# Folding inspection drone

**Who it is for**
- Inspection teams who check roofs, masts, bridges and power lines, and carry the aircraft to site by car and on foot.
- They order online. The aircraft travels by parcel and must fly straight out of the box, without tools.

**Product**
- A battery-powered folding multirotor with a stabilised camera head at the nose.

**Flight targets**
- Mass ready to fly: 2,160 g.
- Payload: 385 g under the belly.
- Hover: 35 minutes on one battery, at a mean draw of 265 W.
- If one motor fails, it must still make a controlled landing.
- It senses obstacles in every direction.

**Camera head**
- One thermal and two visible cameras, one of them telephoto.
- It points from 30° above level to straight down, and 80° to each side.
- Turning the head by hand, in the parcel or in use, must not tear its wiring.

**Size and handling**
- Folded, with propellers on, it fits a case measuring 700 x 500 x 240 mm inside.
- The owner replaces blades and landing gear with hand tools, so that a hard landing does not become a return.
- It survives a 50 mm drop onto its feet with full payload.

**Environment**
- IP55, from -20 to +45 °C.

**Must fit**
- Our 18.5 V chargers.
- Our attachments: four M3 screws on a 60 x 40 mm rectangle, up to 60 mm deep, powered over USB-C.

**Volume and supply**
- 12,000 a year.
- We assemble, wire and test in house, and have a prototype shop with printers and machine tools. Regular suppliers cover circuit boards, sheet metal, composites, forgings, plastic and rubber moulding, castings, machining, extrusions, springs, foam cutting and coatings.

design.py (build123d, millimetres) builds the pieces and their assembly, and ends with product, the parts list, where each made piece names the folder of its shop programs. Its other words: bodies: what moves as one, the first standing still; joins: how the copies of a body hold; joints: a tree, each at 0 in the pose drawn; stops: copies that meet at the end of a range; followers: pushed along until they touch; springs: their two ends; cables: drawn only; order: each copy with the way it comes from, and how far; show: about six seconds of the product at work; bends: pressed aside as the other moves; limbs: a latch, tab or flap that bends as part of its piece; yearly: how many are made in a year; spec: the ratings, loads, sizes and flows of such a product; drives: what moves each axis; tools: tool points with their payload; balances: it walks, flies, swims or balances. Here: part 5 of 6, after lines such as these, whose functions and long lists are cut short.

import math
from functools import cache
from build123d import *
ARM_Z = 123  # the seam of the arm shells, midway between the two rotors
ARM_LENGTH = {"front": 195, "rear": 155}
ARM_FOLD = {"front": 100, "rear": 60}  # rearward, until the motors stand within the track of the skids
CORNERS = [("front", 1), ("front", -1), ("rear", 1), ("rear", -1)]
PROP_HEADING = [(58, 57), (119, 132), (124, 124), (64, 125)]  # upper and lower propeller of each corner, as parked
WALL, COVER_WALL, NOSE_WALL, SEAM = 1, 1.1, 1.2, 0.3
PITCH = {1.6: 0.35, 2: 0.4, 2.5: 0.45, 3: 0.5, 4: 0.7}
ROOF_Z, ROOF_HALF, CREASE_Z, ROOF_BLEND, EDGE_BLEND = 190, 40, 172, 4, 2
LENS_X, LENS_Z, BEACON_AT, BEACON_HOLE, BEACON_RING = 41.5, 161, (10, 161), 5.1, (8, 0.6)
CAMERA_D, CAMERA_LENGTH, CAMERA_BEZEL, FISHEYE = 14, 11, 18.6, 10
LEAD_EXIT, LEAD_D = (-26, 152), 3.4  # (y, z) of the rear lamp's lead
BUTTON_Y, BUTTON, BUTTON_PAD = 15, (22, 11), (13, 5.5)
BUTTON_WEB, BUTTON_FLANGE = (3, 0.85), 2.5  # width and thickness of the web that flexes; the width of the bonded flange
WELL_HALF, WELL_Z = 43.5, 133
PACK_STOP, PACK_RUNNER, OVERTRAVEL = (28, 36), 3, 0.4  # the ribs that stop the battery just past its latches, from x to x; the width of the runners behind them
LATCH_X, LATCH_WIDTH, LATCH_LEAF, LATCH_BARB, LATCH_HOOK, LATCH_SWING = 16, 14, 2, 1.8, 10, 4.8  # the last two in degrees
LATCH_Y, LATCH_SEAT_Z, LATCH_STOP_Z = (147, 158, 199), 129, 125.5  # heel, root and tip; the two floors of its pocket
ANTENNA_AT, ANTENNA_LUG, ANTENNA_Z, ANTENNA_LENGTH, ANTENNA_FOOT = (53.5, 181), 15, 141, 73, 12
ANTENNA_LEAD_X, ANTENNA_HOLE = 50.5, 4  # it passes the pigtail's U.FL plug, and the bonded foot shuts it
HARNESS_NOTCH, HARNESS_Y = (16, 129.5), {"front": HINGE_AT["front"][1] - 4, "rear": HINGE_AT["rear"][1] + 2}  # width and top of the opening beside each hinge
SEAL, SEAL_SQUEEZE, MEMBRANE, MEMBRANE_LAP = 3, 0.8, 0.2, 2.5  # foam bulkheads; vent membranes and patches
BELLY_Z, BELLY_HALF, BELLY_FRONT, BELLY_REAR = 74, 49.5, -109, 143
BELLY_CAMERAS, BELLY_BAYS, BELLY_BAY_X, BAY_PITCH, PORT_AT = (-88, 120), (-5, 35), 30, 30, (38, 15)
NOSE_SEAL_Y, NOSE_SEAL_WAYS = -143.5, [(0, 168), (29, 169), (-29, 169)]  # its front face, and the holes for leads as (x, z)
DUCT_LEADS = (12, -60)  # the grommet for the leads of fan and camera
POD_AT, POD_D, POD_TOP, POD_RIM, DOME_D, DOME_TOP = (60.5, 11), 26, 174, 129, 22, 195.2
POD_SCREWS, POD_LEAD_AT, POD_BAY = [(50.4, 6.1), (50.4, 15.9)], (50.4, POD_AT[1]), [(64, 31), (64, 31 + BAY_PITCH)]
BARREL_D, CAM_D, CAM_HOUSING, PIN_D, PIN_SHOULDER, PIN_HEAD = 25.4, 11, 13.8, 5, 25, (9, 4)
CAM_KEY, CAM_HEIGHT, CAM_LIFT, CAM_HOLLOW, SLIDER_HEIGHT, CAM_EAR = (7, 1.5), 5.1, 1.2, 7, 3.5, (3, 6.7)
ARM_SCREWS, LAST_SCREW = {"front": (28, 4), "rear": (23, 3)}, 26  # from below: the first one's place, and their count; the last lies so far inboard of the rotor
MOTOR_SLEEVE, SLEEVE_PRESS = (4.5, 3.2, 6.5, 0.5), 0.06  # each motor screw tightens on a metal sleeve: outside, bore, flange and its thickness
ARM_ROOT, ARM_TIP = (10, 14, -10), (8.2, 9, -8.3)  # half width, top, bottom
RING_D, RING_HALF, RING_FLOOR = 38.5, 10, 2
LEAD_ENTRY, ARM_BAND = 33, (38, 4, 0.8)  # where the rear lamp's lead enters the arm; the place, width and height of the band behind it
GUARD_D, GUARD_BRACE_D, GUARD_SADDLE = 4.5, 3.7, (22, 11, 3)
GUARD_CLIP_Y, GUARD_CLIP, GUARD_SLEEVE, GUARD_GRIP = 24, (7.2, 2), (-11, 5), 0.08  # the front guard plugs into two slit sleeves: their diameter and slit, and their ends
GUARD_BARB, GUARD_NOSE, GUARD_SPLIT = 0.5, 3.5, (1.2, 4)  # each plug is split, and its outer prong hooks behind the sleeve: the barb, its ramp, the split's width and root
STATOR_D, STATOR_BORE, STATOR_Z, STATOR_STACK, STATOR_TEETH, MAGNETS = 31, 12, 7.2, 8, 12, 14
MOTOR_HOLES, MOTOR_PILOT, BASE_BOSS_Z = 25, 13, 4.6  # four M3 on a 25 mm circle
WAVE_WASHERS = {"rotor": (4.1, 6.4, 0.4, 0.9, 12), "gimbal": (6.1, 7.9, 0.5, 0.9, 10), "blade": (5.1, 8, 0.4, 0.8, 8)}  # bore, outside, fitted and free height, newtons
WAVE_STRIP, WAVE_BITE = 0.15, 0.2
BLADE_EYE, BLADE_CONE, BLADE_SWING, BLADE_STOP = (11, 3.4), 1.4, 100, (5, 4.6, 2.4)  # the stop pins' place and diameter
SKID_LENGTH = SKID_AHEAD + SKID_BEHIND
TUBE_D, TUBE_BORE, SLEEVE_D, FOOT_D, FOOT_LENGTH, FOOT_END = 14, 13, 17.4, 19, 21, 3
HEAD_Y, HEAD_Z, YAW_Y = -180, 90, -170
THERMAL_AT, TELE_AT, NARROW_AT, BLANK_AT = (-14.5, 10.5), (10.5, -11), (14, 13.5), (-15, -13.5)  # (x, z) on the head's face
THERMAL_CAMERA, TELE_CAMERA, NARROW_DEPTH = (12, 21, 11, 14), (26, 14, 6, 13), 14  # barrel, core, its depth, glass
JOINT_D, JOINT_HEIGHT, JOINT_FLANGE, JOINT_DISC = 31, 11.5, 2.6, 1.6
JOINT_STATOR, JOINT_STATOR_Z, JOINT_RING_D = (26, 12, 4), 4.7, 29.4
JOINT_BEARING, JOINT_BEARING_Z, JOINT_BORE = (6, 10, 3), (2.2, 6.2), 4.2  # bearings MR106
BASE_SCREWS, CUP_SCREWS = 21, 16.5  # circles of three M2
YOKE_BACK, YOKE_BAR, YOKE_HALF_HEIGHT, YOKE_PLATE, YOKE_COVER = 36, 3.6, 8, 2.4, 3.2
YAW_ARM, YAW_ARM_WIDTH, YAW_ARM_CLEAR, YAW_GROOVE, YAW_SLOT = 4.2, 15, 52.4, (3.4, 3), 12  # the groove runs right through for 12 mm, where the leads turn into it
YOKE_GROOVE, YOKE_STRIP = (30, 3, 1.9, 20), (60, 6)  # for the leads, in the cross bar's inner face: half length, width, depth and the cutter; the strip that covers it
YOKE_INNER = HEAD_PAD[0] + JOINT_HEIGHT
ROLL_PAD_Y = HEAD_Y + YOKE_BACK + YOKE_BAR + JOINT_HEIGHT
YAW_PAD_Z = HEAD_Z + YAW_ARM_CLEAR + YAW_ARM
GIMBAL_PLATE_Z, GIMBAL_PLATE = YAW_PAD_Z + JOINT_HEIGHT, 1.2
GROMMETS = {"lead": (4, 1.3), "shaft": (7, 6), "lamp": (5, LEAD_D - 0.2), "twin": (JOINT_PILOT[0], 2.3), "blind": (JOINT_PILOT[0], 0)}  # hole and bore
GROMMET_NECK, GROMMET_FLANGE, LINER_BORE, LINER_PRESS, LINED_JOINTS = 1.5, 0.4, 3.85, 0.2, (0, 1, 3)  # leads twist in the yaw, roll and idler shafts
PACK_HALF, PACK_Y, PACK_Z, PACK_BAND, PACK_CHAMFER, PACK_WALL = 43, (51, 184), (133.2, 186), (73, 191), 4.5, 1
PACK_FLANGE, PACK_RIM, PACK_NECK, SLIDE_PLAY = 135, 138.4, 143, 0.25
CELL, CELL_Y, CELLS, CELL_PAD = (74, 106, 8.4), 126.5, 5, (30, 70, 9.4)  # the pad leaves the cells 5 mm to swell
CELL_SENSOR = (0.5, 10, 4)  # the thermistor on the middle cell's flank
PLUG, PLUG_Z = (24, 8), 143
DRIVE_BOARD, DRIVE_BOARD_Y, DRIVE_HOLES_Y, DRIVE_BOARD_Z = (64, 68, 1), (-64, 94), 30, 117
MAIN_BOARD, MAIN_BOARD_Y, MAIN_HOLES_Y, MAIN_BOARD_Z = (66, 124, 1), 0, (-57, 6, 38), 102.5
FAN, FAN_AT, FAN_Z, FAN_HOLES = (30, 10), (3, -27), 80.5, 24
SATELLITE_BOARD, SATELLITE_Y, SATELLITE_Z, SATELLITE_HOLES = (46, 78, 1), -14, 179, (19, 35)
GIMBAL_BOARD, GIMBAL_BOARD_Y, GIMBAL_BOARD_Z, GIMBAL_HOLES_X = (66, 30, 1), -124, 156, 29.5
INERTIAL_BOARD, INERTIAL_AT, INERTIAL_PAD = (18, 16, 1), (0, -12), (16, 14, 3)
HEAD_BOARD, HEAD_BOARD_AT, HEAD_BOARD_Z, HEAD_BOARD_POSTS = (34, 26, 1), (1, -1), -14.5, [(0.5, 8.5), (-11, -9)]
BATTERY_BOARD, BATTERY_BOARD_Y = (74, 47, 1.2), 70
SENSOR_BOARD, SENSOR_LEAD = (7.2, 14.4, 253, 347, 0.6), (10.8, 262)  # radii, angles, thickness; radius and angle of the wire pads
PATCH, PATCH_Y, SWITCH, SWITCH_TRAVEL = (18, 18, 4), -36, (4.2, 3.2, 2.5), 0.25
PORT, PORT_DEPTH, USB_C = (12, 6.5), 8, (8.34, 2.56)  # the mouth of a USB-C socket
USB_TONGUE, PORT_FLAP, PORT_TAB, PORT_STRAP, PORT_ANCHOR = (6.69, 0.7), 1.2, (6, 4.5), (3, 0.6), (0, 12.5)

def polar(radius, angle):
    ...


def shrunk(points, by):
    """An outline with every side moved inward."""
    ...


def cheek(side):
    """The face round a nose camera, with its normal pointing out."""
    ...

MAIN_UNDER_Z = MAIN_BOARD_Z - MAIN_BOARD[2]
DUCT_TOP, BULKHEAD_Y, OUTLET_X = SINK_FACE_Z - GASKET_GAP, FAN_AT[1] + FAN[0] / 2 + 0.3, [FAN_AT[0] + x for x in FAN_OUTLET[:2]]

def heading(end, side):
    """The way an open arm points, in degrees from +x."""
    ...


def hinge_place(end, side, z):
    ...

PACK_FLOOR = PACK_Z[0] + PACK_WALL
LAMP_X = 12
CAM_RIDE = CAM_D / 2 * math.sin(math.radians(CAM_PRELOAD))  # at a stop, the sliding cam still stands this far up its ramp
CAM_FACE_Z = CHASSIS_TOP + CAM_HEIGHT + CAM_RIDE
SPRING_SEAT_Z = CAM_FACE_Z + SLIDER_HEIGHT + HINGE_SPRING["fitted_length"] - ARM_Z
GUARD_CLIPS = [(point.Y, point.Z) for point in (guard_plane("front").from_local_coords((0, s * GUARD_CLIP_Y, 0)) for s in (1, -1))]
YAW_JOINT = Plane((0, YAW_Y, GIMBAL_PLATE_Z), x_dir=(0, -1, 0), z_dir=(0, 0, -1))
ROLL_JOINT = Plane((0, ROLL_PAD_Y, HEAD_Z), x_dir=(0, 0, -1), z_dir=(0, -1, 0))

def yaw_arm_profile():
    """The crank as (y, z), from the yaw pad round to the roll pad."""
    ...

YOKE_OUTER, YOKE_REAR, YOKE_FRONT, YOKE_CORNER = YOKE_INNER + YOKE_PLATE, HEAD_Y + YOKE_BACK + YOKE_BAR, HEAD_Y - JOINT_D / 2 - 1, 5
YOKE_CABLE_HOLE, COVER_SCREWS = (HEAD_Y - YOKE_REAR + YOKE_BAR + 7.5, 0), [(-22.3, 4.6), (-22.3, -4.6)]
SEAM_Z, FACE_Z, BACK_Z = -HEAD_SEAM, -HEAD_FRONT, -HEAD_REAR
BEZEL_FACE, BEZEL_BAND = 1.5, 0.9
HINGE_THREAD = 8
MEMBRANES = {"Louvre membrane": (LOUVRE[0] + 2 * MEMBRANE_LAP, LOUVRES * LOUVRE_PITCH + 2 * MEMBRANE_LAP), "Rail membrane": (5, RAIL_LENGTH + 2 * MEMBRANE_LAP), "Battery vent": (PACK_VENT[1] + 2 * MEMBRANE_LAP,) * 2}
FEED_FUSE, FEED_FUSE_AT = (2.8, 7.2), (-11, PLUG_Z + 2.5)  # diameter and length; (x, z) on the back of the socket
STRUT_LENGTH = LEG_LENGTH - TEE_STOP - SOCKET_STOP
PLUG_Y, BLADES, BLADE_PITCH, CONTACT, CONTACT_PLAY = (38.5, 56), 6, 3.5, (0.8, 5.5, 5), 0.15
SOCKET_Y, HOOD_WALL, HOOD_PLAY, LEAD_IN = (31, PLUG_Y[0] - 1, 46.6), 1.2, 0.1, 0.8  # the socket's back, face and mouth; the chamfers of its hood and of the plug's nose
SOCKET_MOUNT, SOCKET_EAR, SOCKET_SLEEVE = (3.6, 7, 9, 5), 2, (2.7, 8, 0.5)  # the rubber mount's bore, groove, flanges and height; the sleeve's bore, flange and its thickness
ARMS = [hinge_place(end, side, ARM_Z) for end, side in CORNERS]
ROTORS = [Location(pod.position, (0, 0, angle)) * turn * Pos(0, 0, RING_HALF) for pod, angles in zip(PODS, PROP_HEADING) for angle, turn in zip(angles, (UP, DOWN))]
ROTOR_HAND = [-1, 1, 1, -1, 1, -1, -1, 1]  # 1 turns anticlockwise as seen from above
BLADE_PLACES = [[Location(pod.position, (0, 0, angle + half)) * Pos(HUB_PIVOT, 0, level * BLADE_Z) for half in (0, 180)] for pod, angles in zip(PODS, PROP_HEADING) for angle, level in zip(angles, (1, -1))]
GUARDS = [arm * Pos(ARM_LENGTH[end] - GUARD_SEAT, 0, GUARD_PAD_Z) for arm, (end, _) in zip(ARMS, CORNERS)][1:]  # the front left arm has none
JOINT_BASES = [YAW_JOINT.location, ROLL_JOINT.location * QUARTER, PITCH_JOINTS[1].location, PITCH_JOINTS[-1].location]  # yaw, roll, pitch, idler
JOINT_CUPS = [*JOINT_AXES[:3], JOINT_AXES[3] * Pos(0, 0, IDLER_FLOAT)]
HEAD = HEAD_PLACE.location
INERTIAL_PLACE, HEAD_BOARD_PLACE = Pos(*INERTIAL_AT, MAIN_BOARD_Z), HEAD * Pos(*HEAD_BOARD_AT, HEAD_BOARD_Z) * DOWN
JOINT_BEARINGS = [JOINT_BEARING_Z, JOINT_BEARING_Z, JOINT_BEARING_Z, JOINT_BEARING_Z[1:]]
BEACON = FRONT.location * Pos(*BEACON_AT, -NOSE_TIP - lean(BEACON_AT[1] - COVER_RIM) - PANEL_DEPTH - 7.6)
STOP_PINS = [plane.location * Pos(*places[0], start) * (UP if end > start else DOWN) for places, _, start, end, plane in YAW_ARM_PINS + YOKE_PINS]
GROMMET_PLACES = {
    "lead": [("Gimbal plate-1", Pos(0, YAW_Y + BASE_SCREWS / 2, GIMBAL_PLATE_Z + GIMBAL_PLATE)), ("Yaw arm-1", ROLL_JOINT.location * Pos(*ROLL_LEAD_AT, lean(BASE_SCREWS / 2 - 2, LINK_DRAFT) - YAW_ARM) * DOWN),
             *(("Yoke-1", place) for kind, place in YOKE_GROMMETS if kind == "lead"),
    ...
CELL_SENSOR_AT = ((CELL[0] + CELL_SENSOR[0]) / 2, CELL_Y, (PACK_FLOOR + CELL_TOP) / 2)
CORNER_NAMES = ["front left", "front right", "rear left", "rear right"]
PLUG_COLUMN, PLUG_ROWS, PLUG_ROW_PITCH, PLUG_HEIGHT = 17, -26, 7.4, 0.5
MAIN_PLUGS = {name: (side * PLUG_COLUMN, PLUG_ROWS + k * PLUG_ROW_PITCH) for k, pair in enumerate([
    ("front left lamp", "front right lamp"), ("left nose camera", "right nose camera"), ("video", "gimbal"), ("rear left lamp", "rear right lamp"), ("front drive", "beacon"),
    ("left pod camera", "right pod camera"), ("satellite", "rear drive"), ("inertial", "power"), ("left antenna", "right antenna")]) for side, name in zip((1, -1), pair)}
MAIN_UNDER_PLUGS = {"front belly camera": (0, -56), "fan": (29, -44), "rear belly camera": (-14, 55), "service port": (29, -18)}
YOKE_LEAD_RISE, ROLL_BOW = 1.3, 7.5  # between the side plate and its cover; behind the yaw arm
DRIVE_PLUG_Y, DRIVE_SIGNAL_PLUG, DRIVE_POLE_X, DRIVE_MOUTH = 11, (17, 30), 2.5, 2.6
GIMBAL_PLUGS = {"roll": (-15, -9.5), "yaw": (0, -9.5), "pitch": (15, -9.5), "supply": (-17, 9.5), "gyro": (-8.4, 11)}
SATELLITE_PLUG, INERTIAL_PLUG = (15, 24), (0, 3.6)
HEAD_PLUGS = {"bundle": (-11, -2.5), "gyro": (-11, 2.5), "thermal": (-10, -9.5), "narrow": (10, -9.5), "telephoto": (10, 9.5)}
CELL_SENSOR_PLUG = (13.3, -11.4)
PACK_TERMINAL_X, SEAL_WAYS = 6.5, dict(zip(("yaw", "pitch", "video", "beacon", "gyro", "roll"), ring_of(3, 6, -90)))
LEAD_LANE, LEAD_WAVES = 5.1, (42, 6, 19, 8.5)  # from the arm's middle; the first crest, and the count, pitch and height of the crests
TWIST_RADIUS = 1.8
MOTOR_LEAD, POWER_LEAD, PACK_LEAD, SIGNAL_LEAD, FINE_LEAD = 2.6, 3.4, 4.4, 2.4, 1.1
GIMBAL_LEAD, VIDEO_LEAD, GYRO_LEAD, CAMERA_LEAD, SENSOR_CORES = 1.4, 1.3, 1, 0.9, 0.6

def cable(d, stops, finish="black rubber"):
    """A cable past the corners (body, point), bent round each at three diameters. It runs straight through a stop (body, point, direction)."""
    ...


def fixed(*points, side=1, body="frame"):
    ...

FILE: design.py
def carried(body, place, *points, side=1):
    return fixed(*[tuple((place * Pos(point)).position) for point in points], side=side, body=body)


def rising(name, z):
    """From a plug of the main board straight up."""
    return fixed((*MAIN_PLUGS[name], MAIN_BOARD_Z + PLUG_HEIGHT), (*MAIN_PLUGS[name], z))


def round_the_hinge(k, z, wider=0):
    """Round the cam housing and through the slot in the tail."""
    end, side = CORNERS[k]
    place = hinge_place(end, 1, ARM_Z)
    return carried(f"{CORNER_NAMES[k]} arm", place, (2.5, -9.1 - wider, z), side=side) + carried("frame", place, (-8, -8.9 - wider, z) if end == "front" else (-8.6, -8 - wider, z), side=side)


def motor_lead(k, level):
    """Folding draws 16 mm of lead round a front hinge and 9 round a rear one. It comes out of waves in the front arm, and of a loop in the rear hinge cap: both lie outside the seals."""
    end, side = CORNERS[k]
    length, z, board = ARM_LENGTH[end], level * 1.4, DRIVE_BOARD_Y[end == "rear"]
    edge, mouth, y = DRIVE_BOARD[0] / 2, DRIVE_BOARD_Z + DRIVE_BOARD[2] + DRIVE_MOUTH, board + level * DRIVE_PLUG_Y
    wall, root, (first, count, pitch, height) = level if end == "front" else 1, length - MOTOR_HOLES / 2, LEAD_WAVES
    lane = -wall * LEAD_LANE  # beside the screws' posts
    waves = [(first + n * pitch, lane, sum(ARM_ROOT[1:]) / 2 + height * (-1) ** n) for n in reversed(range(count))] if end == "front" else []
    in_arm = [(root, 0, level * (RING_HALF + STATOR_Z - 2.2)), (root - 0.5, -wall * 1.2, z), (length - LAST_SCREW + 1, lane, z), *([(first + count * pitch - 4, lane, z)] if waves else []), *waves, (ARM_SCREWS[end][0] - 4, lane, z), *([(12, lane, z)] if wall > 0 else [])]
    in_body = {("front", 1): [(43, -81, ARM_Z + z), (43, y, mouth)],
               ("front", -1): [(48, HARNESS_Y[end], ARM_Z + z), (edge + 5, y, mouth)],
               ("rear", 1): [(74.5, 82.5, ARM_Z + z), (66, 84, ARM_Z + z + 9), (57.5, 87.5, ARM_Z + z), (45, 88, ARM_Z + z), (edge + 9, y, mouth)],
               ("rear", -1): [(74.5, 82.5, ARM_Z + z), (66.5, 91, ARM_Z + z + 8), (56, 96, ARM_Z + z), (47, 96, ARM_Z + z), (edge + 9, y, mouth)]}[end, level]
    return cable(MOTOR_LEAD, carried(f"{CORNER_NAMES[k]} arm", hinge_place(end, 1, ARM_Z), *in_arm, side=side) + round_the_hinge(k, z) + fixed(*in_body, (edge - 3, y, mouth), side=side))


def front_lamp_lead(k):
    """Its slack for the fold lies between the arm's first two screws."""
    side, length, first = CORNERS[k][1], ARM_LENGTH["front"], ARM_SCREWS["front"][0]
    slack = [(first + 8 * n, 0, z) for n, z in ((4, 10), (3, -7), (2, 10))]
    in_arm = [(length + LAMP_X - 4, 0, 0), (length, 0, 0), (length - 9, 3, 1), (first + 41, 3, 1), *slack, (first + 7, -3, 1), (11, -3.4, 1)]
    lamp = carried(f"{CORNER_NAMES[k]} arm", hinge_place("front", 1, ARM_Z), *in_arm, side=side)
    return cable(FINE_LEAD, lamp + round_the_hinge(k, 0, -1.2) + fixed((48.5, -80.4, ARM_Z), (48.5, -68, 127), (24, -60, 131), side=side) + rising(f"{CORNER_NAMES[k]} lamp", 131)[::-1])


def rear_lamp_lead(k):
    """Out at the louvres, under the side pod, past the hinge and over the arm."""
    side, length, arm, place = CORNERS[k][1], ARM_LENGTH["rear"], f"{CORNER_NAMES[k]} arm", hinge_place("rear", 1, ARM_Z)
    y, z = LEAD_EXIT
    outside = fixed((32, y, z), (58, y, z), (71, -3, 126), (71, 56, 125.2), (85, 70, 124.3), side=side)
    loop = carried(arm, place, (13, -16.5, 0), (LEAD_ENTRY, -21.5, -8), (LEAD_ENTRY, -21.5, 25), (LEAD_ENTRY, 0, 25), (LEAD_ENTRY, 0.6, 1), (LEAD_ENTRY + 24, 4.6, 2), (length - 19, 4.6, 2), (length - 3, 0, 0), (length + LAMP_X - 4, 0, 0), side=side)
    return cable(LEAD_D, rising(f"{CORNER_NAMES[k]} lamp", 146) + outside + loop)


def twisted(start, end, turns, side):
    """One core of a pair that is twisted between two places (y, z) on the middle plane, in quarter turns."""
    a, b, steps = Vector(0, *start), Vector(0, *end), round(4 * turns)
    length = (b - a).length
    coil = Plane(a, x_dir=(side, 0, 0), z_dir=b - a).location * Edge.make_helix(length / turns, length, TWIST_RADIUS)
    return [("frame", coil @ (n / steps), coil % (n / steps)) for n in range(steps + 1)]


def power_leads():
    """Each drive board's leads are twisted into a pair, so that their fields cancel at the compass."""
    mouth, board, leads = DRIVE_BOARD_Z + DRIVE_BOARD[2] + DRIVE_MOUTH, BATTERY_BOARD_Y - BATTERY_BOARD[2], []
    front, rear = DRIVE_BOARD_Y[0] + DRIVE_BOARD[1] / 2 - 10, DRIVE_BOARD_Y[1] - DRIVE_BOARD[1] / 2 + 10
    x, back, high, low, half = PACK_TERMINAL_X, SOCKET_Y[0], PLUG_Z + TWIST_RADIUS, PLUG_Z - TWIST_RADIUS, TWIST_RADIUS
    for side, finish in ((-1, "red rubber"), (1, "black rubber")):
        ahead = fixed((x, back, high), (x, back - 3, high), (half, back - 13, high), side=side) + twisted((back - 27, high - 2), (front + 16, mouth + 3), 1, side) + fixed((DRIVE_POLE_X, front + 5, mouth), (DRIVE_POLE_X, front, mouth), side=side)
        behind = fixed((x, back, low), (x, back - 3, low), (half, back - 18, low), (half, back - 18, mouth - 1), side=side) + twisted((back + 1, mouth - 1), (rear - 10, mouth), 0.5, side) + fixed((-DRIVE_POLE_X, rear - 3, mouth), (-DRIVE_POLE_X, rear, mouth), side=side)
        leads += [cable(POWER_LEAD, ahead, finish), cable(POWER_LEAD, behind, finish),
                  cable(PACK_LEAD, fixed((x, PLUG_Y[1], PLUG_Z), (x, board, PLUG_Z), side=side, body="battery"), finish),
                  cable(FINE_LEAD, fixed((1, PLUG_Y[1], PLUG_Z), (1, board, PLUG_Z), side=side, body="battery"))]
    (x, z), (sensor_x, sensor_y, sensor_z) = (CELL_SENSOR_PLUG[0], PACK_FLOOR + BATTERY_BOARD[1] / 2 + CELL_SENSOR_PLUG[1]), CELL_SENSOR_AT
    leads.append(cable(FINE_LEAD, fixed((x, board - PLUG_HEIGHT, z), (x, board - 5, z), (sensor_x + 1.6, board - 5, sensor_z), (sensor_x + 1.6, board + 12, sensor_z), (sensor_x + 0.35, sensor_y - 15, sensor_z),
                                        (sensor_x + 0.35, sensor_y - CELL_SENSOR[1] / 2, sensor_z), body="battery")))
    (x, y), (fuse_x, fuse_z), top = MAIN_PLUGS["power"], FEED_FUSE_AT, MAIN_BOARD_Z + PLUG_HEIGHT
    return leads + [cable(SIGNAL_LEAD, fixed((x - 3, y, top), (x - 3, y, 120), (fuse_x - 4, 8, fuse_z), (fuse_x, SOCKET_Y[0] - FEED_FUSE[1], fuse_z)), "red rubber"),
                    cable(SIGNAL_LEAD, fixed((x + 3, y, top), (x + 3, y, 118), (fuse_x, 14, PLUG_Z - 3), (fuse_x, SOCKET_Y[0], PLUG_Z - 3)))]


def through_the_seal(name):
    x, z = (middle + way for middle, way in zip(NOSE_SEAL_WAYS[0], SEAL_WAYS[name]))
    return fixed((x, NOSE_SEAL_Y + SEAL + 5, z), (x, NOSE_SEAL_Y - 4, z))


def body_leads():
    drive_top, gimbal_top = DRIVE_BOARD_Z + DRIVE_BOARD[2] + PLUG_HEIGHT, GIMBAL_BOARD_Z + GIMBAL_BOARD[2] + PLUG_HEIGHT
    (dx, dy), (gx, gy), (sx, sy) = DRIVE_SIGNAL_PLUG, GIMBAL_PLUGS["supply"], SATELLITE_PLUG
    inertial = (INERTIAL_AT[0] + INERTIAL_PLUG[0], INERTIAL_AT[1] + INERTIAL_PLUG[1])
    leads = [cable(SIGNAL_LEAD, rising("front drive", 136) + fixed((11, -5, 136), (11, -26, 136), (dx, DRIVE_BOARD_Y[0] + dy, 136), (dx, DRIVE_BOARD_Y[0] + dy, drive_top))),
             cable(SIGNAL_LEAD, rising("rear drive", 118) + fixed((-9.5, 22, 128), (-9.5, 52, 128), (-dx, DRIVE_BOARD_Y[1] - dy, 128), (-dx, DRIVE_BOARD_Y[1] - dy, drive_top))),
             cable(SIGNAL_LEAD, rising("gimbal", 172) + fixed((gx, GIMBAL_BOARD_Y + gy, 172), (gx, GIMBAL_BOARD_Y + gy, gimbal_top))),
             cable(SIGNAL_LEAD, rising("satellite", 151) + fixed((-35, 20, 151), (-35, 20, 167), (sx, SATELLITE_Y + sy, 167), (sx, SATELLITE_Y + sy, SATELLITE_Z - PLUG_HEIGHT))),
             cable(FINE_LEAD, rising("inertial", 116) + fixed((6, 18, 116), (*inertial, 116), (*inertial, MAIN_BOARD_Z + INERTIAL_PAD[2] + INERTIAL_BOARD[2] + PLUG_HEIGHT))),
             cable(FINE_LEAD, rising("beacon", 154) + fixed((-4, 0, 154), (-4, -50, 154), (-4, -50, 162), (-4, 0, 162), (-4, 0, 171)) + through_the_seal("beacon")
                   + fixed((3, -160, 175), (BEACON_AT[0], -180, 168), (BEACON_AT[0], -185, BEACON_AT[1])) + carried("frame", BEACON, (0, 0, -4)))]
    for side, hand in ((1, "left"), (-1, "right")):
        foot, pod, (x, z) = (ANTENNA_LEAD_X, ANTENNA_AT[1]), POD_AT[1], NOSE_SEAL_WAYS[1]
        leads += [cable(FINE_LEAD, rising(f"{hand} nose camera", 142) + fixed((22, -72, 142), (22, -72, 160), (x, -22, 160), (x, -22, z), (x, -165, z), side=side)
                        + carried("frame", cheek(side).location, (0, 0, -CAMERA_LENGTH - 5), (0, 0, -CAMERA_LENGTH))),
                  cable(FINE_LEAD, rising(f"{hand} pod camera", 122) + fixed((29, pod, 122), (29, pod, 175), (38, pod, 175), (38, pod, 124), (*POD_LEAD_AT, 124), (*POD_LEAD_AT, 146), (*POD_AT, 159), (*POD_AT, DOME_TOP - CAMERA_LENGTH), side=side)),
                  cable(FINE_LEAD, rising(f"{hand} antenna", 120) + fixed((26, 33, 124), (26, 33, 176), (26, 43, 176), (26, 43, 130), (26, 140, 130), (46, 160, 124), (*foot, 124), (*foot, WELL_Z), side=side))]
    return leads


def belly_leads():
    """They lie in the gap between main board and duct, with their spare length beside the duct."""
    gap, (x, y), fan = (MAIN_UNDER_Z + DUCT_TOP) / 2 - 0.6, DUCT_LEADS, FAN_AT[1] - FAN[0] / 2

    def hanging(name, z):
        return fixed((*MAIN_UNDER_PLUGS[name], MAIN_UNDER_Z - PLUG_HEIGHT), (*MAIN_UNDER_PLUGS[name], z))

    return [cable(FINE_LEAD, hanging("fan", 80) + fixed((29, -66, 80), (35, -66, gap + 1), (x + 0.58, y, gap + 1), (x + 0.58, y, 86), (8, fan - 7, 86), (8, fan, 86))),
            cable(CAMERA_LEAD, hanging("front belly camera", gap) + fixed((-28, -50, gap), (-28, -50, 88), (-28, -66, 88), (-28, -66, gap + 1), (x - 0.58, y, gap + 1), (x - 0.58, y, 90), (0, BELLY_CAMERAS[0], 90), (0, BELLY_CAMERAS[0], BELLY_Z + CAMERA_LENGTH))),
            cable(CAMERA_LEAD, hanging("rear belly camera", gap) + fixed((-14, 146, gap), (0, 146, gap), (0, BELLY_CAMERAS[1], gap), (0, BELLY_CAMERAS[1], BELLY_Z + CAMERA_LENGTH))),
            cable(SIGNAL_LEAD, hanging("service port", 86) + fixed((29, -38, 86), (44.5, -38, 86), (44.5, -15, 86), (PORT_AT[0], -2, 92), (*PORT_AT, 92), (*PORT_AT, BELLY_Z + PORT_DEPTH)))]


def down_the_yaw_arm(name, x, y, dip, depth):
    """Through the yaw shaft, out under its spigot, and along the groove of the yaw arm at a depth under its outer face. Also gives the y at which it runs down."""
    knee, way = shrunk(yaw_arm_profile(), depth)[1:3], through_the_seal(name)
    link = fixed((x, YAW_Y + y, YAW_PAD_Z - dip), (x, YAW_Y + YAW_SLOT / 2 + 1, YAW_PAD_Z - dip), (x, YAW_Y + YAW_SLOT, YAW_PAD_Z - depth), (x, *knee[0]), (x, *knee[1]), body="yaw link")
    return way + fixed((x, YAW_Y + y, way[0][1][2])) + link, knee[1][0]


def round_the_yoke(side, z=0):
    """Out of the roll shaft, along the covered groove of the cross bar, and beside the head through the side plate, under its cover."""
    reach, _, depth, _ = YOKE_GROOVE
    bed = YOKE_REAR - YOKE_BAR + depth / 2
    return fixed((0, bed, HEAD_Z + z), (reach + 1.5, bed, HEAD_Z + z), (YOKE_OUTER + YOKE_LEAD_RISE, HEAD_Y - YOKE_CABLE_HOLE[0] - 2, HEAD_Z + z), side=side, body="yoke")


def roll_bow(x, y, z, inside):
    """A free bow from the yaw arm's groove into the roll shaft. With the shaft it gives the roll's twist 50 mm of lead, which lies untwisted at the middle of the range."""
    crest = ROLL_PAD_Y + YAW_ARM + ROLL_BOW - inside
    return fixed((x, y, HEAD_Z + 24), (x, crest, HEAD_Z + 13), (x, crest, HEAD_Z + z), body="yaw link")


def into_the_head(name, z, x, height):
    """Through the idler's shaft, and in a loop behind the thermal camera to the back of the head board."""
    way = fixed((-YOKE_OUTER - YOKE_LEAD_RISE, HEAD_Y, HEAD_Z + z), body="yoke") + carried("head", HEAD, (x, z, 0), (x, z - 2, -9), (x, 19, -9), (x, 19, HEAD_BOARD_Z - height))
    return round_the_yoke(-1, z) + way + carried("head", HEAD_BOARD_PLACE, (x + 3, HEAD_PLUGS[name][1], height), *((*HEAD_PLUGS[name], rise) for rise in (height, HEAD_BOARD[2] + PLUG_HEIGHT)))


def gimbal_leads():
    top, coil, lead_hole = GIMBAL_BOARD_Z + GIMBAL_BOARD[2] + PLUG_HEIGHT, JOINT_STATOR_Z - 0.9, BASE_SCREWS / 2
    plug = {name: fixed((x, GIMBAL_BOARD_Y + y, top), (x, GIMBAL_BOARD_Y + y, NOSE_SEAL_WAYS[0][1] + SEAL_WAYS[name][1])) for name, (x, y) in GIMBAL_PLUGS.items() if name in SEAL_WAYS}
    (roll, roll_y), (pitch, pitch_y) = down_the_yaw_arm("roll", -0.72, 0.35, 2.1, 0.75), down_the_yaw_arm("pitch", 0.72, 0.35, 2.1, 0.75)
    (video, video_y), (gyro, gyro_y) = down_the_yaw_arm("video", 0.6, -1, 3.5, 2.2), down_the_yaw_arm("gyro", -0.6, -0.9, 3.4, 2.1)
    leads = [cable(GIMBAL_LEAD, plug["yaw"] + fixed((0, YAW_Y + lead_hole, plug["yaw"][1][1][2]), (0, YAW_Y + lead_hole, GIMBAL_PLATE_Z - coil))),
             cable(GIMBAL_LEAD, plug["roll"] + roll + fixed((-0.72, roll_y, 126), (-0.72, roll_y + 2.4, 119), (-lead_hole, roll_y + 4, 104), (-lead_hole, roll_y + 4, HEAD_Z), (-lead_hole, ROLL_PAD_Y - coil, HEAD_Z), body="yaw link")),
             cable(GIMBAL_LEAD, plug["pitch"] + pitch + roll_bow(0.72, pitch_y, -0.8, 0) + round_the_yoke(1, -0.6)
                   + fixed((YOKE_OUTER + YOKE_LEAD_RISE, HEAD_Y + lead_hole - 1, HEAD_Z), (YOKE_INNER - coil, HEAD_Y + lead_hole, HEAD_Z), body="yoke")),
             cable(VIDEO_LEAD, rising("video", 173) + fixed((8, -110, 173)) + video + roll_bow(0.4, video_y, 0.7, 1.5) + into_the_head("bundle", 0.6, -25.5, 6.2)),
             cable(GYRO_LEAD, plug["gyro"] + gyro + roll_bow(-0.8, gyro_y, -0.4, 1.2) + into_the_head("gyro", -0.6, -24, 4.7))]
    for body, joint in zip(("frame", "yaw link", "yoke"), JOINT_BASES):  # the angle sensors' cores branch off under the windings
        bends = [polar(radius, angle) for radius, angle in ((lead_hole, 180), (8.6, 205), (8.4, 240), SENSOR_LEAD)]
        leads.append(cable(SENSOR_CORES, carried(body, joint, *((x, y, JOINT_FLANGE + SENSOR_BOARD[4] + SENSOR_CORES / 2) for x, y in bends))))
    # The cameras' leads pass the edges of the head board, which is screwed to the bezel with them.
    thermal, narrow, tele = FACE_Z - THERMAL_CAMERA[0] - THERMAL_CAMERA[2], FACE_Z - BEZEL_FACE - NARROW_DEPTH, FACE_Z - TELE_CAMERA[0] - TELE_CAMERA[2] / 2
    ways = {"thermal": [(-9, 16, thermal), (-9, 16, -20)], "narrow": [(11, 16, narrow), (11, 16, -20)], "telephoto": [(11, TELE_AT[1] - TELE_CAMERA[1] / 2, tele), (11, -22, tele), (11, -22, -20)]}
    return leads + [cable(CAMERA_LEAD, carried("head", HEAD, *way) + carried("head", HEAD_BOARD_PLACE, *((*HEAD_PLUGS[name], rise) for rise in (5.5, HEAD_BOARD[2] + PLUG_HEIGHT)))) for name, way in ways.items()]


CABLES = [*(motor_lead(k, level) for k in range(4) for level in (1, -1)), *map(front_lamp_lead, (0, 1)), *map(rear_lamp_lead, (2, 3)), *power_leads(), *body_leads(), *belly_leads(), *gimbal_leads()]


# ================================================================ Product
def named(piece, *numbers):
    return [f"{piece}-{n}" for n in numbers]


def share(piece, k, each=1):
    """The copies of a piece that belong to the k-th unit, counted from 0."""
    return named(piece, *range(k * each + 1, (k + 1) * each + 1))


def made(material, finish, *names):
    return {name: {"folder": name.lower().replace(" ", "_"), "material": material, "finish": finish} for name in names}


def unit(what, material, finish, grams, **more):
    return {"bought": what, "material": material, "finish": finish, "grams": grams, **more}


def standard(size, *names):
    return {name: {"bought": size, "finish": "blackened steel"} for name in names}


def thread(male, d, pitch, start, end):
    return [{"male": male, "d": d, "pitch": pitch, "from": [0, 0, start], "to": [0, 0, end]}]


SHELL_GREY, ARM_GREY, BLACK = "#47494c plastic", "#37393b plastic", "#1d1e20 plastic"
BLACK_PAINT, GREY_PAINT, ANODISED = "#1b1c1e paint", "#333537 paint", "black anodised aluminium"
PIECES = {
    **made("aluminium A380", GREY_PAINT, "Chassis", "Yaw arm", "Yoke", "Head shell", "Head bezel"),
    **made("aluminium A380", BLACK_PAINT, "Motor base", "Motor bell", "Propeller hub"),
    # the shells are coloured through and stand in the sun
    **made("ASA", SHELL_GREY, "Top cover", "Nose"),
    **made("rubber EPDM", SHELL_GREY, "Power button"),
    **made("ASA", ARM_GREY, "Lower shell", "Air duct", "Left side pod", "Right side pod", "Side fairing", "Yoke cover"),
    **made("acetal (POM)", BLACK, "Battery latch"),
    **made("PC-ABS V0", "#63676b plastic", "Battery case", "Battery base"),
    **made("PC", "#0f1012 plastic", "Pod dome"),
    **made("PC", "clear", "Lamp lens"),
    **made("PA6-GF30", ARM_GREY, "Nose floor", "Front arm top", "Front arm bottom", "Rear arm top", "Rear arm bottom", "Front left hinge cap", "Front right hinge cap", "Rear left hinge cap", "Rear right hinge cap"),
    **made("PA6-GF30", BLACK, "Front right guard", "Guard bracket", "Rear left guard", "Rear right guard", "Leg socket", "Skid tee"),
    **made("PA6-GF30", "#4d4f51 plastic", "Clockwise blade", "Anticlockwise blade"),
    **made("stainless steel 420", "stainless steel", "Fixed cam", "Sliding cam"),
    **made("stainless steel 303", "stainless steel", "Motor shaft", "Gimbal shaft"),
    **made("spring steel", "blackened steel", "Hinge spring"),
    **made("aluminium 6061-T6", BLACK_PAINT, "Gimbal motor base", "Gimbal motor cup"),
    **made("aluminium 5052-H32", BLACK_PAINT, "Hub plate", "Gimbal plate"),
    **made("aluminium 6063-T6", ANODISED, "Heat sink"),
    **made("aluminium 3003-H14", "aluminium", "Fin pack"),
    **made("silicone", "black rubber", "Damper", "Thermal pad", "Port cover"),
    **made("rubber EPDM", "black rubber", "Skid cap"),
    **made("foam", "black foam", "Shell gasket", "Plug gasket", "Head gasket", "Sink gasket", "Nose seal", "Side seal", "Front harness seal", "Rear harness seal", "Inertial pad", "Cell pad"),
    **made("FR4", "green", "Drive board", "Main board", "Satellite board", "Gimbal board", "Inertial board", "Head board", "Battery board", "Angle sensor board"),
    "Rotor stator": unit("frameless outrunner motor 3108, 12 slots 14 poles, 430 rpm/V, 18.5 V 7 A", "copper", "copper", 26),
    "Rotor magnets": unit("frameless outrunner motor 3108, 12 slots 14 poles, 430 rpm/V, 18.5 V 7 A", "steel", "steel", 11),
    "Gimbal stator": unit("frameless gimbal motor 2604, 12 slots 14 poles, 20 ohm, 0.1 N m/A, 12 V 0.6 A", "copper", "copper", 9),
    "Gimbal magnets": unit("frameless gimbal motor 2604, 12 slots 14 poles, 20 ohm, 0.1 N m/A, 12 V 0.6 A", "steel", "steel", 4),
    "Rotor bearing outer": {"bought": "BEARING 684"},
    "Rotor bearing inner": {"bought": "BEARING 684"},
    "Gimbal bearing outer": unit("ball bearing MR106 ZZ 6 x 10 x 3", "steel", "steel", 0.5),
    "Gimbal bearing inner": unit("ball bearing MR106 ZZ 6 x 10 x 3", "steel", "steel", 0.3),
    "Shaft clip": {"bought": "DIN6799 3.2"},
    "Gimbal clip": unit("snap ring clip for a 6 mm shaft", "spring steel", "blackened steel", 0.1, flexible=True),
    **{f"{kind.title()} washer": unit(f"wave spring washer {bore} x {d} x {WAVE_STRIP}, free height {free}, {force} N at {fitted}", "stainless spring steel 301", "stainless steel", 0.03, flexible=True)
       for kind, (bore, d, fitted, free, force) in WAVE_WASHERS.items()},
    **{name: unit(f"self-adhesive waterproof vent membrane on a polyester backing, {width:g} x {length:g}", "PET", "black plastic", 0.05) for name, (width, length) in MEMBRANES.items()},
    "Yoke strip": unit("self-adhesive polyester cover strip, {} x {}".format(*YOKE_STRIP), "PET", "black plastic", 0.1),
    "Feed fuse": unit("axial fuse 2.8 x 7.2, 4 A 125 V", "ceramic", "green plastic", 0.3),
    "Hinge pin": unit("hardened shoulder screw after ISO 7379, 5 x 25 M4", "stainless steel 420", "blackened steel", 6, threads=thread(True, 4, PITCH[4], -PIN_SHOULDER, -PIN_SHOULDER - HINGE_THREAD)),
    "Hinge bush": unit("flanged plain bush 5 x 7 x 2.7", "acetal (POM)", "white plastic", 0.1),
    "Strut": unit(f"carbon fibre tube {TUBE_D} x {TUBE_BORE}, {STRUT_LENGTH:.0f} long", "carbon fibre", BLACK, 3.2),
    "Skid": unit(f"carbon fibre tube {TUBE_D} x {TUBE_BORE}, {SKID_LENGTH} long", "carbon fibre", BLACK, 7.7),
    "Navigation camera": unit("fisheye camera module 32 MP 200 deg with GMSL2 serialiser, 3.3 V 0.4 W", "aluminium", BLACK, 3),
    "Fisheye lens": unit("fisheye camera module 32 MP 200 deg with GMSL2 serialiser, 3.3 V 0.4 W", "glass", "#0b0e14 plastic", 0.6),
    "Thermal camera": unit("thermal camera core 640 x 512 with 13.6 mm lens and GMSL2 serialiser, 3.3 V 1 W", "aluminium", BLACK, 20),
    "Thermal window": unit("thermal camera core 640 x 512 with 13.6 mm lens and GMSL2 serialiser, 3.3 V 1 W", "glass", "#6a3a38 paint", 1),
    "Telephoto camera": unit("telephoto camera module 48 MP 35 mm with GMSL2 serialiser, 3.3 V 0.6 W", "aluminium", BLACK, 14),
    "Telephoto lens": unit("telephoto camera module 48 MP 35 mm with GMSL2 serialiser, 3.3 V 0.6 W", "glass", "#1c2433 paint", 0.6),
    "Narrow camera": unit("camera module 64 MP 10 mm with GMSL2 serialiser, 3.3 V 0.7 W", "aluminium", BLACK, 7),
    "Narrow window": unit("camera module 64 MP 10 mm with GMSL2 serialiser, 3.3 V 0.7 W", "glass", "#5d6165 paint", 0.6),
    "Antenna": unit("panel dipole antenna 2.4 and 5 GHz with coaxial pigtail", "TPE", BLACK, 6),
    "Patch antenna": unit("ceramic satellite patch antenna 18 x 18 x 4", "ceramic", "#c9b99b plastic", 5),
    "Processor module": unit("processor and radio module with nine GMSL2 camera inputs, under a shield can, 5 V 15 W", "steel", "steel", 16),
    "Power switch": unit("tact switch 4.2 x 3.2 x 2.5, 3.2 N, 12 V 50 mA", "PA6", BLACK, 0.1),
    "Switch plunger": unit("tact switch 4.2 x 3.2 x 2.5, 3.2 N, 12 V 50 mA", "PA6", BLACK, 0.01),
    "Fan": unit("blower fan 30 x 30 x 10, 5 V 0.8 W", "PBT-GF30", BLACK, 7),
    "Service port": unit("sealed USB-C socket with lead", "PA6", BLACK, 2),
    "Cell": unit("lithium-polymer pouch cell 3.7 V 8.4 Ah", "aluminium", "aluminium", 116),
    "Battery plug": unit("blade connector 6-way 60 A, battery side", "PA6", BLACK, 4),
    "Battery socket": unit("blade connector 6-way 60 A, aircraft side, with guide hood and ears for float mounting", "PA6", BLACK, 7),
    "Socket mount": unit("rubber mounting grommet for a {1} mm hole, bore {0}, {2} across, {3} high".format(*SOCKET_MOUNT), "silicone", "black rubber", 0.25),
    "Socket sleeve": unit(f"flanged spacer sleeve {SOCKET_MOUNT[0]} x {SOCKET_SLEEVE[0]} x {SOCKET_MOUNT[3]}", "aluminium", "aluminium", 0.12),
    "Motor sleeve": unit(f"headed compression limiter for M3, {MOTOR_SLEEVE[0]} across, {RING_FLOOR} long", "aluminium", "aluminium", 0.065),
    "Cell thermistor": unit("thin-film NTC thermistor 10 k with two-core lead and JST SH plug", "PET", "#b8792a plastic", 0.1),
    **{f"{kind.title()} grommet": unit(f"{'split ' * (kind in ('lead', 'lamp', 'twin'))}rubber grommet for a {d} mm hole, {f'bore {bore:g}' if bore else 'blind'}", "silicone", "black rubber", 0.03) for kind, (d, bore) in GROMMETS.items()},
    "Shaft liner": unit(f"PTFE cable sleeve, {JOINT_BORE + LINER_PRESS:g} across, bore {LINER_BORE}, 10 long", "PTFE", "white plastic", 0.05),
    "Arm lamp": {"bought": "LED 3", "finish": "clear"},
    "Beacon": {"bought": "LED 5", "finish": "clear"},
    "Bay insert": {"bought": "INSERT M3x4"},
    # Every machine screw and the hinge pin come with a locking patch that also seals the thread; the names leave it out
    **standard("TAPPING 2.2x6.5", "Nose screw", "Arm screw", "Latch screw", "Fan screw", "Satellite screw", "Gimbal board screw"),
    **standard("TAPPING 2.2x9.5", "Pod screw", "Guard screw"),
    **standard("TAPPING 2.9x9.5", "Cover screw", "Cap screw"),
    **standard("ISO7045 M2x4", "Yaw base screw", "Yoke cover screw"),
    **standard("ISO7045 M2x5", "Pitch base screw", "Head board screw"),
    **standard("ISO7045 M2x6", "Board screw", "Head screw"),
    **standard("ISO7045 M2x8", "Sink screw"),
    **standard("ISO7045 M2.5x6", "Floor screw"),
    **standard("ISO7045 M2.5x8", "Shell screw"),
    **standard("ISO7045 M2.5x10", "Socket screw"),
    **standard("ISO7380 M2.5x6", "Blade screw"),
    **standard("ISO7380 M3x6", "Motor screw"),
    **standard("ISO7380 M3x8", "Hub screw"),
    "Leg screw": {"bought": "ISO7380 M3x10", "finish": "stainless steel"},
    **standard("ISO10642 M2x5", "Cup screw"),
    **standard("ISO10642 M2x6", "Roll base screw"),
    **standard("ISO2338 2.5x12", "Stop pin"),
}

ROTOR_NAMES = [f"{corner} {level} rotor" for corner in CORNER_NAMES for level in ("upper", "lower")]
SHELLS = [(*share(f"{end.title()} arm top", k % 2), *share(f"{end.title()} arm bottom", k % 2)) for k, (end, _) in enumerate(CORNERS)]
SCREW_COUNTS = [ARM_SCREWS[end][1] for end, _ in CORNERS]
SHELL_SCREWS = [named("Arm screw", *range(sum(SCREW_COUNTS[:k]) + 1, sum(SCREW_COUNTS[:k + 1]) + 1)) for k in range(len(CORNERS))]
CAPS = [f"{corner.capitalize()} hinge cap-1" for corner in CORNER_NAMES]
GUARD_NAMES = {1: "Guard bracket-1", 2: "Rear left guard-1", 3: "Rear right guard-1"}  # what is screwed under each arm
PACK_OUT, GUARD_OFF, PARKED = 156, 320, 20  # battery and front guard are pulled off so far; the lower front propellers park so many degrees off their arms, clear of the struts
BLADE_NAMES = [share("Anticlockwise blade" if hand > 0 else "Clockwise blade", ROTOR_HAND[:m].count(hand), 2) for m, hand in enumerate(ROTOR_HAND)]

ALL_GROMMETS = [(f"{kind.title()} grommet-{n}", *seat) for kind, seats in GROMMET_PLACES.items() for n, seat in enumerate(seats, 1)]
X, Y, Z = Vector(1, 0, 0), Vector(0, 1, 0), Vector(0, 0, 1)


def unit_of(k, **counts):
    """The k-th unit's copies of several pieces, each with its count in one unit."""
    return [copy for piece, each in counts.items() for copy in share(piece.replace("_", " "), k, each)]


def bearings_in(j, ring):
    return share(f"Gimbal bearing {ring}", j, 2)[:len(JOINT_BEARINGS[j])]


def stator_side(j):
    return share("Gimbal motor base", j) + bearings_in(j, "outer") + (unit_of(j, Gimbal_stator=1, Angle_sensor_board=1) + grommets_in(f"Gimbal motor base-{j + 1}") if j < 3 else [])


def rotor_side(j):
    return unit_of(j, Gimbal_motor_cup=1, Gimbal_shaft=1, Cup_screw=3) + bearings_in(j, "inner") + (unit_of(j, Gimbal_magnets=1, Gimbal_washer=1, Gimbal_clip=1) if j < 3 else []) + liners_in(j)


def liners_in(j):
    return share("Shaft liner", LINED_JOINTS.index(j)) if j in LINED_JOINTS else []


def axis_of(place, way=Z):
    return (place * Pos(way)).position - place.position


def hinge(name, on_body, moves, place, axis, **more):
    return {"name": name, "type": "hinge", "on": on_body, "moves": moves, "at": list(place.position), "axis": list(axis), **more}


def slide(name, on_body, point, axis, travel, **more):
    return {"name": name, "type": "slide", "on": on_body, "moves": name, "at": list(point), "axis": list(axis), "range": [0, travel], **more}


def put(copies, way=None, travel=20):
    return {"put": [copies] if isinstance(copies, str) else copies, **({"from": [round(v, 4) for v in way], "travel": travel} if way else {})}


def group(name, *steps):
    return {"group": name, "steps": list(steps)}


def grommets_in(piece):
    return [copy for copy, seat, _ in ALL_GROMMETS if seat == piece]


def plugged(piece, kind=""):
    """The steps that push a piece's grommets into it."""
    return [put(copy, axis_of(place), 3) for copy, seat, place in ALL_GROMMETS if seat == piece and copy.startswith(kind)]


def pinned(*numbers):
    return [put(f"Stop pin-{n}", axis_of(STOP_PINS[n - 1]), 6) for n in numbers]


def lined_up(m):
    """The turn that parks a propeller along its arm."""
    end, side = CORNERS[m // 2]
    return round((heading(end, side) + PARKED * side * (end == "front" and m % 2) - PROP_HEADING[m // 2][m % 2] + 90) % 180 - 90) * ROTOR_HAND[m]


BODIES = {"frame": ["Chassis-1"]}
JOINTS, STOPS, FOLLOWERS, SPRINGS, DRIVES, JOINS, ORDER = [], [], [], [], [], [], []

for k, (corner, (end, side)) in enumerate(zip(CORNER_NAMES, CORNERS)):
    arm, slider, fold = f"{corner} arm", f"{corner} cam", f"{corner} fold"
    (fixed_one,), (sliding_one,), (spring_one,) = (share(piece, k) for piece in ("Fixed cam", "Sliding cam", "Hinge spring"))
    x, y, _ = ARMS[k].position
    BODIES[arm] = [*SHELLS[k], *unit_of(k, Lamp_lens=1, Arm_lamp=1, Hinge_bush=1, Hinge_spring=1, Motor_base=2, Motor_screw=8, Rotor_stator=2, Rotor_bearing_outer=4), *([GUARD_NAMES[k], *share("Guard screw", k - 1, 2)] if k else [])]
    BODIES[arm] += SHELL_SCREWS[k] + share("Motor sleeve", k, 8) + grommets_in(SHELLS[k][0])
    BODIES[slider] = [sliding_one]
    first = {ROTOR_NAMES[m]: lined_up(m) for m in (2 * k, 2 * k + 1, *((2 * k + 4, 2 * k + 5) if end == "front" else ()))}
    if end == "front":
        first[f"{CORNER_NAMES[k + 2]} fold"] = ARM_FOLD["rear"]
    if (end, side) == ("front", -1):
        first["front guard"] = GUARD_OFF
    JOINTS += [hinge(fold, "frame", arm, ARMS[k], Z * side, range=[0, ARM_FOLD[end]], after=first, holds_by=[sliding_one, fixed_one]),
               slide(slider, arm, (x, y, CAM_FACE_Z), Z, CAM_LIFT - CAM_RIDE + 0.1)]
    STOPS += [{"joint": fold, "at": angle, "between": [SHELLS[k][1], "Chassis-1"]} for angle in (0, ARM_FOLD[end])]
    FOLLOWERS.append({"joint": slider, "between": [sliding_one, fixed_one], "toward": -1})
    SPRINGS.append({"copy": spring_one, "from": [slider, [x, y, CAM_FACE_Z + SLIDER_HEIGHT]], "to": [arm, [x, y, ARM_Z + SPRING_SEAT_Z]]})
    JOINS += [[*share("Hinge bush", k), SHELLS[k][0], "press"], [*share("Arm lamp", k), *share("Lamp lens", k), "glue"], [*share("Lamp lens", k), SHELLS[k][1], "glue"]]

for m, (rotor, place) in enumerate(zip(ROTOR_NAMES, ROTORS)):
    out, arm = axis_of(place), f"{CORNER_NAMES[m // 2]} arm"
    base_one, stator_one, bell_one, magnets_one, shaft_one, clip_one, hub_one, plate_one = unit_of(m, Motor_base=1, Rotor_stator=1, Motor_bell=1, Rotor_magnets=1, Motor_shaft=1, Shaft_clip=1, Propeller_hub=1, Hub_plate=1)
    bearings = list(zip(share("Rotor bearing outer", m, 2), share("Rotor bearing inner", m, 2)))
    BODIES[rotor] = [bell_one, magnets_one, shaft_one, clip_one, hub_one, plate_one, *unit_of(m, Rotor_bearing_inner=2, Rotor_washer=1, Blade_washer=2, Hub_screw=2, Blade_screw=2)]
    JOINTS.append(hinge(rotor, arm, rotor, place, Z * ROTOR_HAND[m]))
    DRIVES.append({"joint": rotor, "by": [stator_one, magnets_one], "rated": 0.09, "peak": 0.15, "speed": 6500 * 6})  # 4.3 A and 7 A; hover takes 0.07 N m at 4,000 rpm, and 0.08 with full payload
    for letter, blade, washer_one, pivot in zip("AB", BLADE_NAMES[m], share("Blade washer", m, 2), BLADE_PLACES[m]):
        name = rotor.replace("rotor", f"blade {letter}")
        BODIES[name] = [blade]
        JOINTS.append(hinge(name, rotor, name, pivot, Z, range=[-BLADE_SWING, BLADE_SWING], holds_by=[washer_one, blade]))  # the washer holds it flat on the hub, and spinning straightens it
    JOINS += [[stator_one, base_one, "glue"], [magnets_one, bell_one, "glue"], [shaft_one, bell_one, "press"], *([outer_one, base_one, "press"] for outer_one, _ in bearings)]
    JOINS += [[sleeve_one, SHELLS[m // 2][m % 2], "press"] for sleeve_one in share("Motor sleeve", m, 4)]
    ORDER += [group(f"{rotor} bell", put(bell_one), put(shaft_one, -out, 16), put(magnets_one, -out, 15)),
              group(f"{rotor} motor", put(base_one), put(list(bearings[0]), -out, 6), put(list(bearings[1]), out, 6), put(stator_one, out, 12), put(f"@{rotor} bell", out, 24), put(share("Rotor washer", m), -out, 4), put(clip_one, axis_of(place, -X), 8)),
              group(f"{rotor} half", put(SHELLS[m // 2][m % 2]), put(share("Motor sleeve", m, 4), -out, 12), put(f"@{rotor} motor", out, 6), put(share("Motor screw", m, 4), -out)),
              group(f"{rotor} propeller", put(hub_one), put(BLADE_NAMES[m], out, 12), put(share("Blade washer", m, 2), out, 3), put(plate_one, out, 5), put(share("Blade screw", m, 2), out, 8))]

for k, corner in enumerate(CORNER_NAMES):
    ORDER += [group(f"{corner} lamp", put(share("Lamp lens", k)), put(share("Arm lamp", k), axis_of(ARMS[k], -X), 6)),
              group(f"{corner} arm", put(f"@{corner} lower rotor half"), put(f"@{corner} lamp", Z, 8), put(share("Sliding cam", k), Z, 8), put(share("Hinge spring", k), Z, 5),
                    put(f"@{corner} upper rotor half", Z), put(SHELL_SCREWS[k], -Z, 16), put(share("Hinge bush", k), Z, 4), *plugged(SHELLS[k][0]))]

BODIES["yaw link"] = ["Yaw arm-1", *rotor_side(0), *stator_side(1), *unit_of(0, Roll_base_screw=3, Stop_pin=2), *grommets_in("Yaw arm-1")]
BODIES["yoke"] = ["Yoke-1", *rotor_side(1), *stator_side(2), *stator_side(3), *unit_of(0, Pitch_base_screw=6, Yoke_strip=1, Yoke_cover=2, Yoke_cover_screw=4), *named("Stop pin", 3, 4, 5), *grommets_in("Yoke-1")]
BODIES["head"] = [*unit_of(0, Head_shell=1, Head_bezel=1, Head_gasket=1, Head_screw=3, Thermal_camera=1, Thermal_window=1, Telephoto_camera=1, Telephoto_lens=1, Narrow_camera=1, Narrow_window=1, Head_board=1, Head_board_screw=2),
                  *grommets_in("Head shell-1"), *rotor_side(2), *rotor_side(3)]
BODIES["battery"] = unit_of(0, Battery_base=1, Battery_case=1, Battery_vent=1, Cell=CELLS, Cell_pad=1, Cell_thermistor=1, Battery_board=1, Battery_plug=1)
BODIES["plunger"], BODIES["front guard"] = ["Switch plunger-1"], ["Front right guard-1"]
KEY_REACH = BUTTON[1] / 2 + BUTTON_WEB[0]
KEY_SWING = round(math.degrees(SWITCH_TRAVEL / KEY_REACH), 1)
BARBS = dict.fromkeys(("front barb", "rear barb"), round(math.degrees((GUARD_BARB + 0.35) / (GUARD_SPLIT[1] - GUARD_SLEEVE[0])), 1))
LIMBS = [*({"name": f"{hand} latch", "of": latch_one, "box": [[-LATCH_WIDTH, LATCH_Y[1] + 1, LATCH_STOP_Z], [LATCH_WIDTH, LATCH_Y[2] + 1, PACK_NECK]], "at": [0, LATCH_Y[1], LATCH_SEAT_Z + LATCH_LEAF / 2],
            "axis": [-1, 0, 0], "range": [0, LATCH_SWING]} for hand, latch_one in zip(("left", "right"), share("Battery latch", 0, 2))),
         {"name": "power key", "of": "Power button-1", "box": [[-BUTTON[0] / 2 - 1, 0.2 - KEY_REACH, SATELLITE_Z], [BUTTON[0] / 2 + 1, BUTTON[1] / 2 + 1, ROOF_Z + 2]],
          "at": [0, BUTTON_Y - KEY_REACH, ROOF_Z - 2 * COVER_WALL + BUTTON_WEB[1] / 2], "axis": [-1, 0, 0], "range": [0, KEY_SWING]},
         *({"name": name, "of": "Front right guard-1", "box": [[GUARD_SLEEVE[0] - GUARD_NOSE - 1, -y - GUARD_D * (y > 0), z - GUARD_D], [GUARD_SPLIT[1] - 0.2, -y + GUARD_D * (y < 0), z + GUARD_D]],
            "at": list((GUARDS[0] * Pos(GUARD_SPLIT[1], -y - math.copysign(GUARD_D / 3, y), z)).position), "axis": [0, 0, math.copysign(1, -y)], "range": [0, swing]} for (name, swing), (y, z) in zip(BARBS.items(), GUARD_CLIPS[::-1])),
         {"name": "port flap", "of": "Port cover-1", "box": [[-PORT[0], -PORT_ANCHOR[1], -PORT_DEPTH], [PORT[0], PORT_ANCHOR[1] - 4, PORT_DEPTH]], "at": [PORT_AT[0], PORT_AT[1] + PORT_ANCHOR[1] - 4, BELLY_Z - PORT_STRAP[1] / 2], "axis": [1, 0, 0], "range": [0, 90]}]
JOINTS += [hinge("gimbal yaw", "frame", "yaw link", YAW_JOINT.location, Z, range=[-90, 90]),
           hinge("gimbal roll", "yaw link", "yoke", ROLL_JOINT.location, -Y, range=[-230, 75]),
           hinge("gimbal pitch", "yoke", "head", HEAD, -X, range=[-140, 140]),
           slide("battery", "frame", (0, PACK_Y[0], WELL_Z), Y, PACK_OUT, range=[-OVERTRAVEL, PACK_OUT], comes_out=True, after={"left latch": LATCH_SWING, "right latch": LATCH_SWING}),
           slide("plunger", "frame", (0, BUTTON_Y, ROOF_Z), -Z, SWITCH_TRAVEL, holds_by=["Switch plunger-1", "Power switch-1"]),
           slide("front guard", "front right arm", GUARDS[0].position, axis_of(ARMS[1], X), GUARD_OFF, comes_out=True, after=BARBS, holds_by=["Front right guard-1", "Guard bracket-1"])]
STOPS += [{"joint": "battery", "at": -OVERTRAVEL, "between": ["Battery base-1", "Top cover-1"]}, {"joint": "front guard", "at": 0, "between": ["Front right guard-1", "Guard bracket-1"]},
          {"joint": "plunger", "at": SWITCH_TRAVEL, "between": ["Switch plunger-1", "Power switch-1"]}]
FOLLOWERS.append({"joint": "plunger", "between": ["Switch plunger-1", "Power button-1"], "toward": -1})
for j, (joint, rated, peak) in enumerate((("gimbal yaw", 0.04, 0.06), ("gimbal roll", 0.03, 0.06), ("gimbal pitch", 0.03, 0.06))):
    DRIVES.append({"joint": joint, "by": unit_of(j, Gimbal_stator=1, Gimbal_magnets=1), "rated": rated, "peak": peak, "speed": 100})

FITTING = []  # for each gimbal joint: its cup screwed to the link, then the base pushed on and clipped
for j, place in enumerate(JOINT_CUPS):
    out = axis_of(place)
    base_one, cup_one, shaft_one, clip_one = unit_of(j, Gimbal_motor_base=1, Gimbal_motor_cup=1, Gimbal_shaft=1, Gimbal_clip=1)
    bearings = list(zip(bearings_in(j, "outer"), bearings_in(j, "inner")))
    wound_one, sensor_one, magnets_one = unit_of(j, Gimbal_stator=1, Angle_sensor_board=1, Gimbal_magnets=1)
    JOINS += [[shaft_one, cup_one, "press"], *([outer_one, base_one, "press"] for outer_one, _ in bearings)]
    JOINS += [[liner_one, shaft_one, "press"] for liner_one in liners_in(j)]
    JOINS += [[wound_one, base_one, "glue"], [sensor_one, base_one, "glue"], [magnets_one, cup_one, "glue"]] if j < 3 else []
    ORDER.append(group(f"gimbal base {j + 1}", put(base_one), put(list(bearings[-1]), out, 5), *([put(list(bearings[0]), -out, 7), *plugged(base_one), put(sensor_one, out, 8), put(wound_one, out, 7)] if j < 3 else [])))
    ORDER.append(group(f"gimbal cup {j + 1}", put(cup_one), put(shaft_one, out, 12), *(put(liner_one, out, 12) for liner_one in liners_in(j))))
    FITTING.append([put(f"@gimbal cup {j + 1}", -out, 5), put(share("Cup screw", j, 3), -out, 16), *([put(magnets_one, -out, 11)] if j < 3 else []), put(f"@gimbal base {j + 1}", -out, 11),
                    *([put(share("Gimbal washer", j), -out, 4), put(clip_one, -out, 4)] if j < 3 else [])])

CAMERA_SEATS, POD_NAMES = ["Nose-1", "Nose-1", "Pod dome-1", "Pod dome-2", "Lower shell-1", "Lower shell-1"], ["Left side pod-1", "Right side pod-1"]
INSERT_SEATS = 4 * ["Lower shell-1"] + 2 * ["Left side pod-1"] + 2 * ["Right side pod-1"]
JOINS += [*([f"Navigation camera-{n}", seat, "glue"] for n, seat in enumerate(CAMERA_SEATS, 1)), *([f"Pod dome-{n}", seat, "glue"] for n, seat in enumerate(POD_NAMES, 1)),
          *([f"Bay insert-{n}", seat, "press"] for n, seat in enumerate(INSERT_SEATS, 1)),  # melted in by their knurls
          *([rod, "Top cover-1", "glue"] for rod in share("Antenna", 0, 2)),  # by their feet, which are polycarbonate under the soft rod
          ["Thermal pad-1", "Processor module-1", "glue"],  # it clings by its own tack
          ["Yoke strip-1", "Yoke-1", "glue"], ["Beacon-1", "Nose-1", "glue"], ["Thermal window-1", "Thermal camera-1", "glue"], ["Service port-1", "Lower shell-1", "glue"],
          ["Processor module-1", "Main board-1", "solder"], ["Patch antenna-1", "Satellite board-1", "solder"], ["Power switch-1", "Satellite board-1", "solder"],
          ["Head gasket-1", "Head shell-1", "glue"], ["Plug gasket-1", "Top cover-1", "glue"], ["Power button-1", "Top cover-1", "glue"],
          ["Inertial pad-1", "Main board-1", "glue"], ["Inertial board-1", "Inertial pad-1", "glue"], ["Feed fuse-1", "Battery socket-1", "solder"],
          ["Air duct-1", "Lower shell-1", "glue"], ["Sink gasket-1", "Air duct-1", "glue"], ["Fin pack-1", "Heat sink-1", "glue"], ["Nose seal-1", "Nose floor-1", "glue"], ["Battery vent-1", "Battery base-1", "glue"],
          *([seal_one, "Nose floor-1", "glue"] for seal_one in share("Side seal", 0, 2)),
          *([seal_one, "Shell gasket-1", "glue"] for seal_one in unit_of(0, Front_harness_seal=2, Rear_harness_seal=2)), *([patch_one, "Top cover-1", "glue"] for patch_one in unit_of(0, Louvre_membrane=2, Rail_membrane=4)),
          *([fairing_one, "Chassis-1", "glue"] for fairing_one in share("Side fairing", 0, 2)), ["Port cover-1", "Lower shell-1", "snap"], *([cell_one, "Battery board-1", "solder"] for cell_one in share("Cell", 0, CELLS)),
          ["Battery case-1", "Battery base-1", "weld"], ["Cell-1", "Battery base-1", "glue"], *([f"Cell-{n + 1}", f"Cell-{n}", "glue"] for n in range(1, CELLS)),
          ["Cell pad-1", f"Cell-{CELLS}", "glue"], ["Cell thermistor-1", f"Cell-{CELLS // 2 + 1}", "glue"], ["Battery board-1", "Battery base-1", "glue"], ["Battery plug-1", "Battery base-1", "glue"],
          *([f"{piece}-{n}", f"{seat}-{n}", "glue"] for n in (1, 2) for piece, seat in (("Strut", "Leg socket"), ("Strut", "Skid tee"), ("Skid", "Skid tee"))),
          *([f"Skid cap-{n}", f"Skid-{(n + 1) // 2}", "press"] for n in range(1, 5)), *([copy, seat, "press"] for copy, seat, _ in ALL_GROMMETS),
          *([damper_one, seat, "snap"] for damper_one in share("Damper", 0, 4) for seat in ("Nose floor-1", "Gimbal plate-1")),  # their soft heads are pulled through
          *(join for mount_one, sleeve_one in zip(share("Socket mount", 0, 2), share("Socket sleeve", 0, 2)) for join in ([mount_one, "Battery socket-1", "snap"], [sleeve_one, mount_one, "press"])),
          *([pin_one, link, "press"] for pin_one, link in zip(share("Stop pin", 0, 5), 2 * ["Yaw arm-1"] + 3 * ["Yoke-1"])),
          *([f"{camera_one} camera-1", "Head bezel-1", "glue"] for camera_one in ("Thermal", "Telephoto", "Narrow"))]
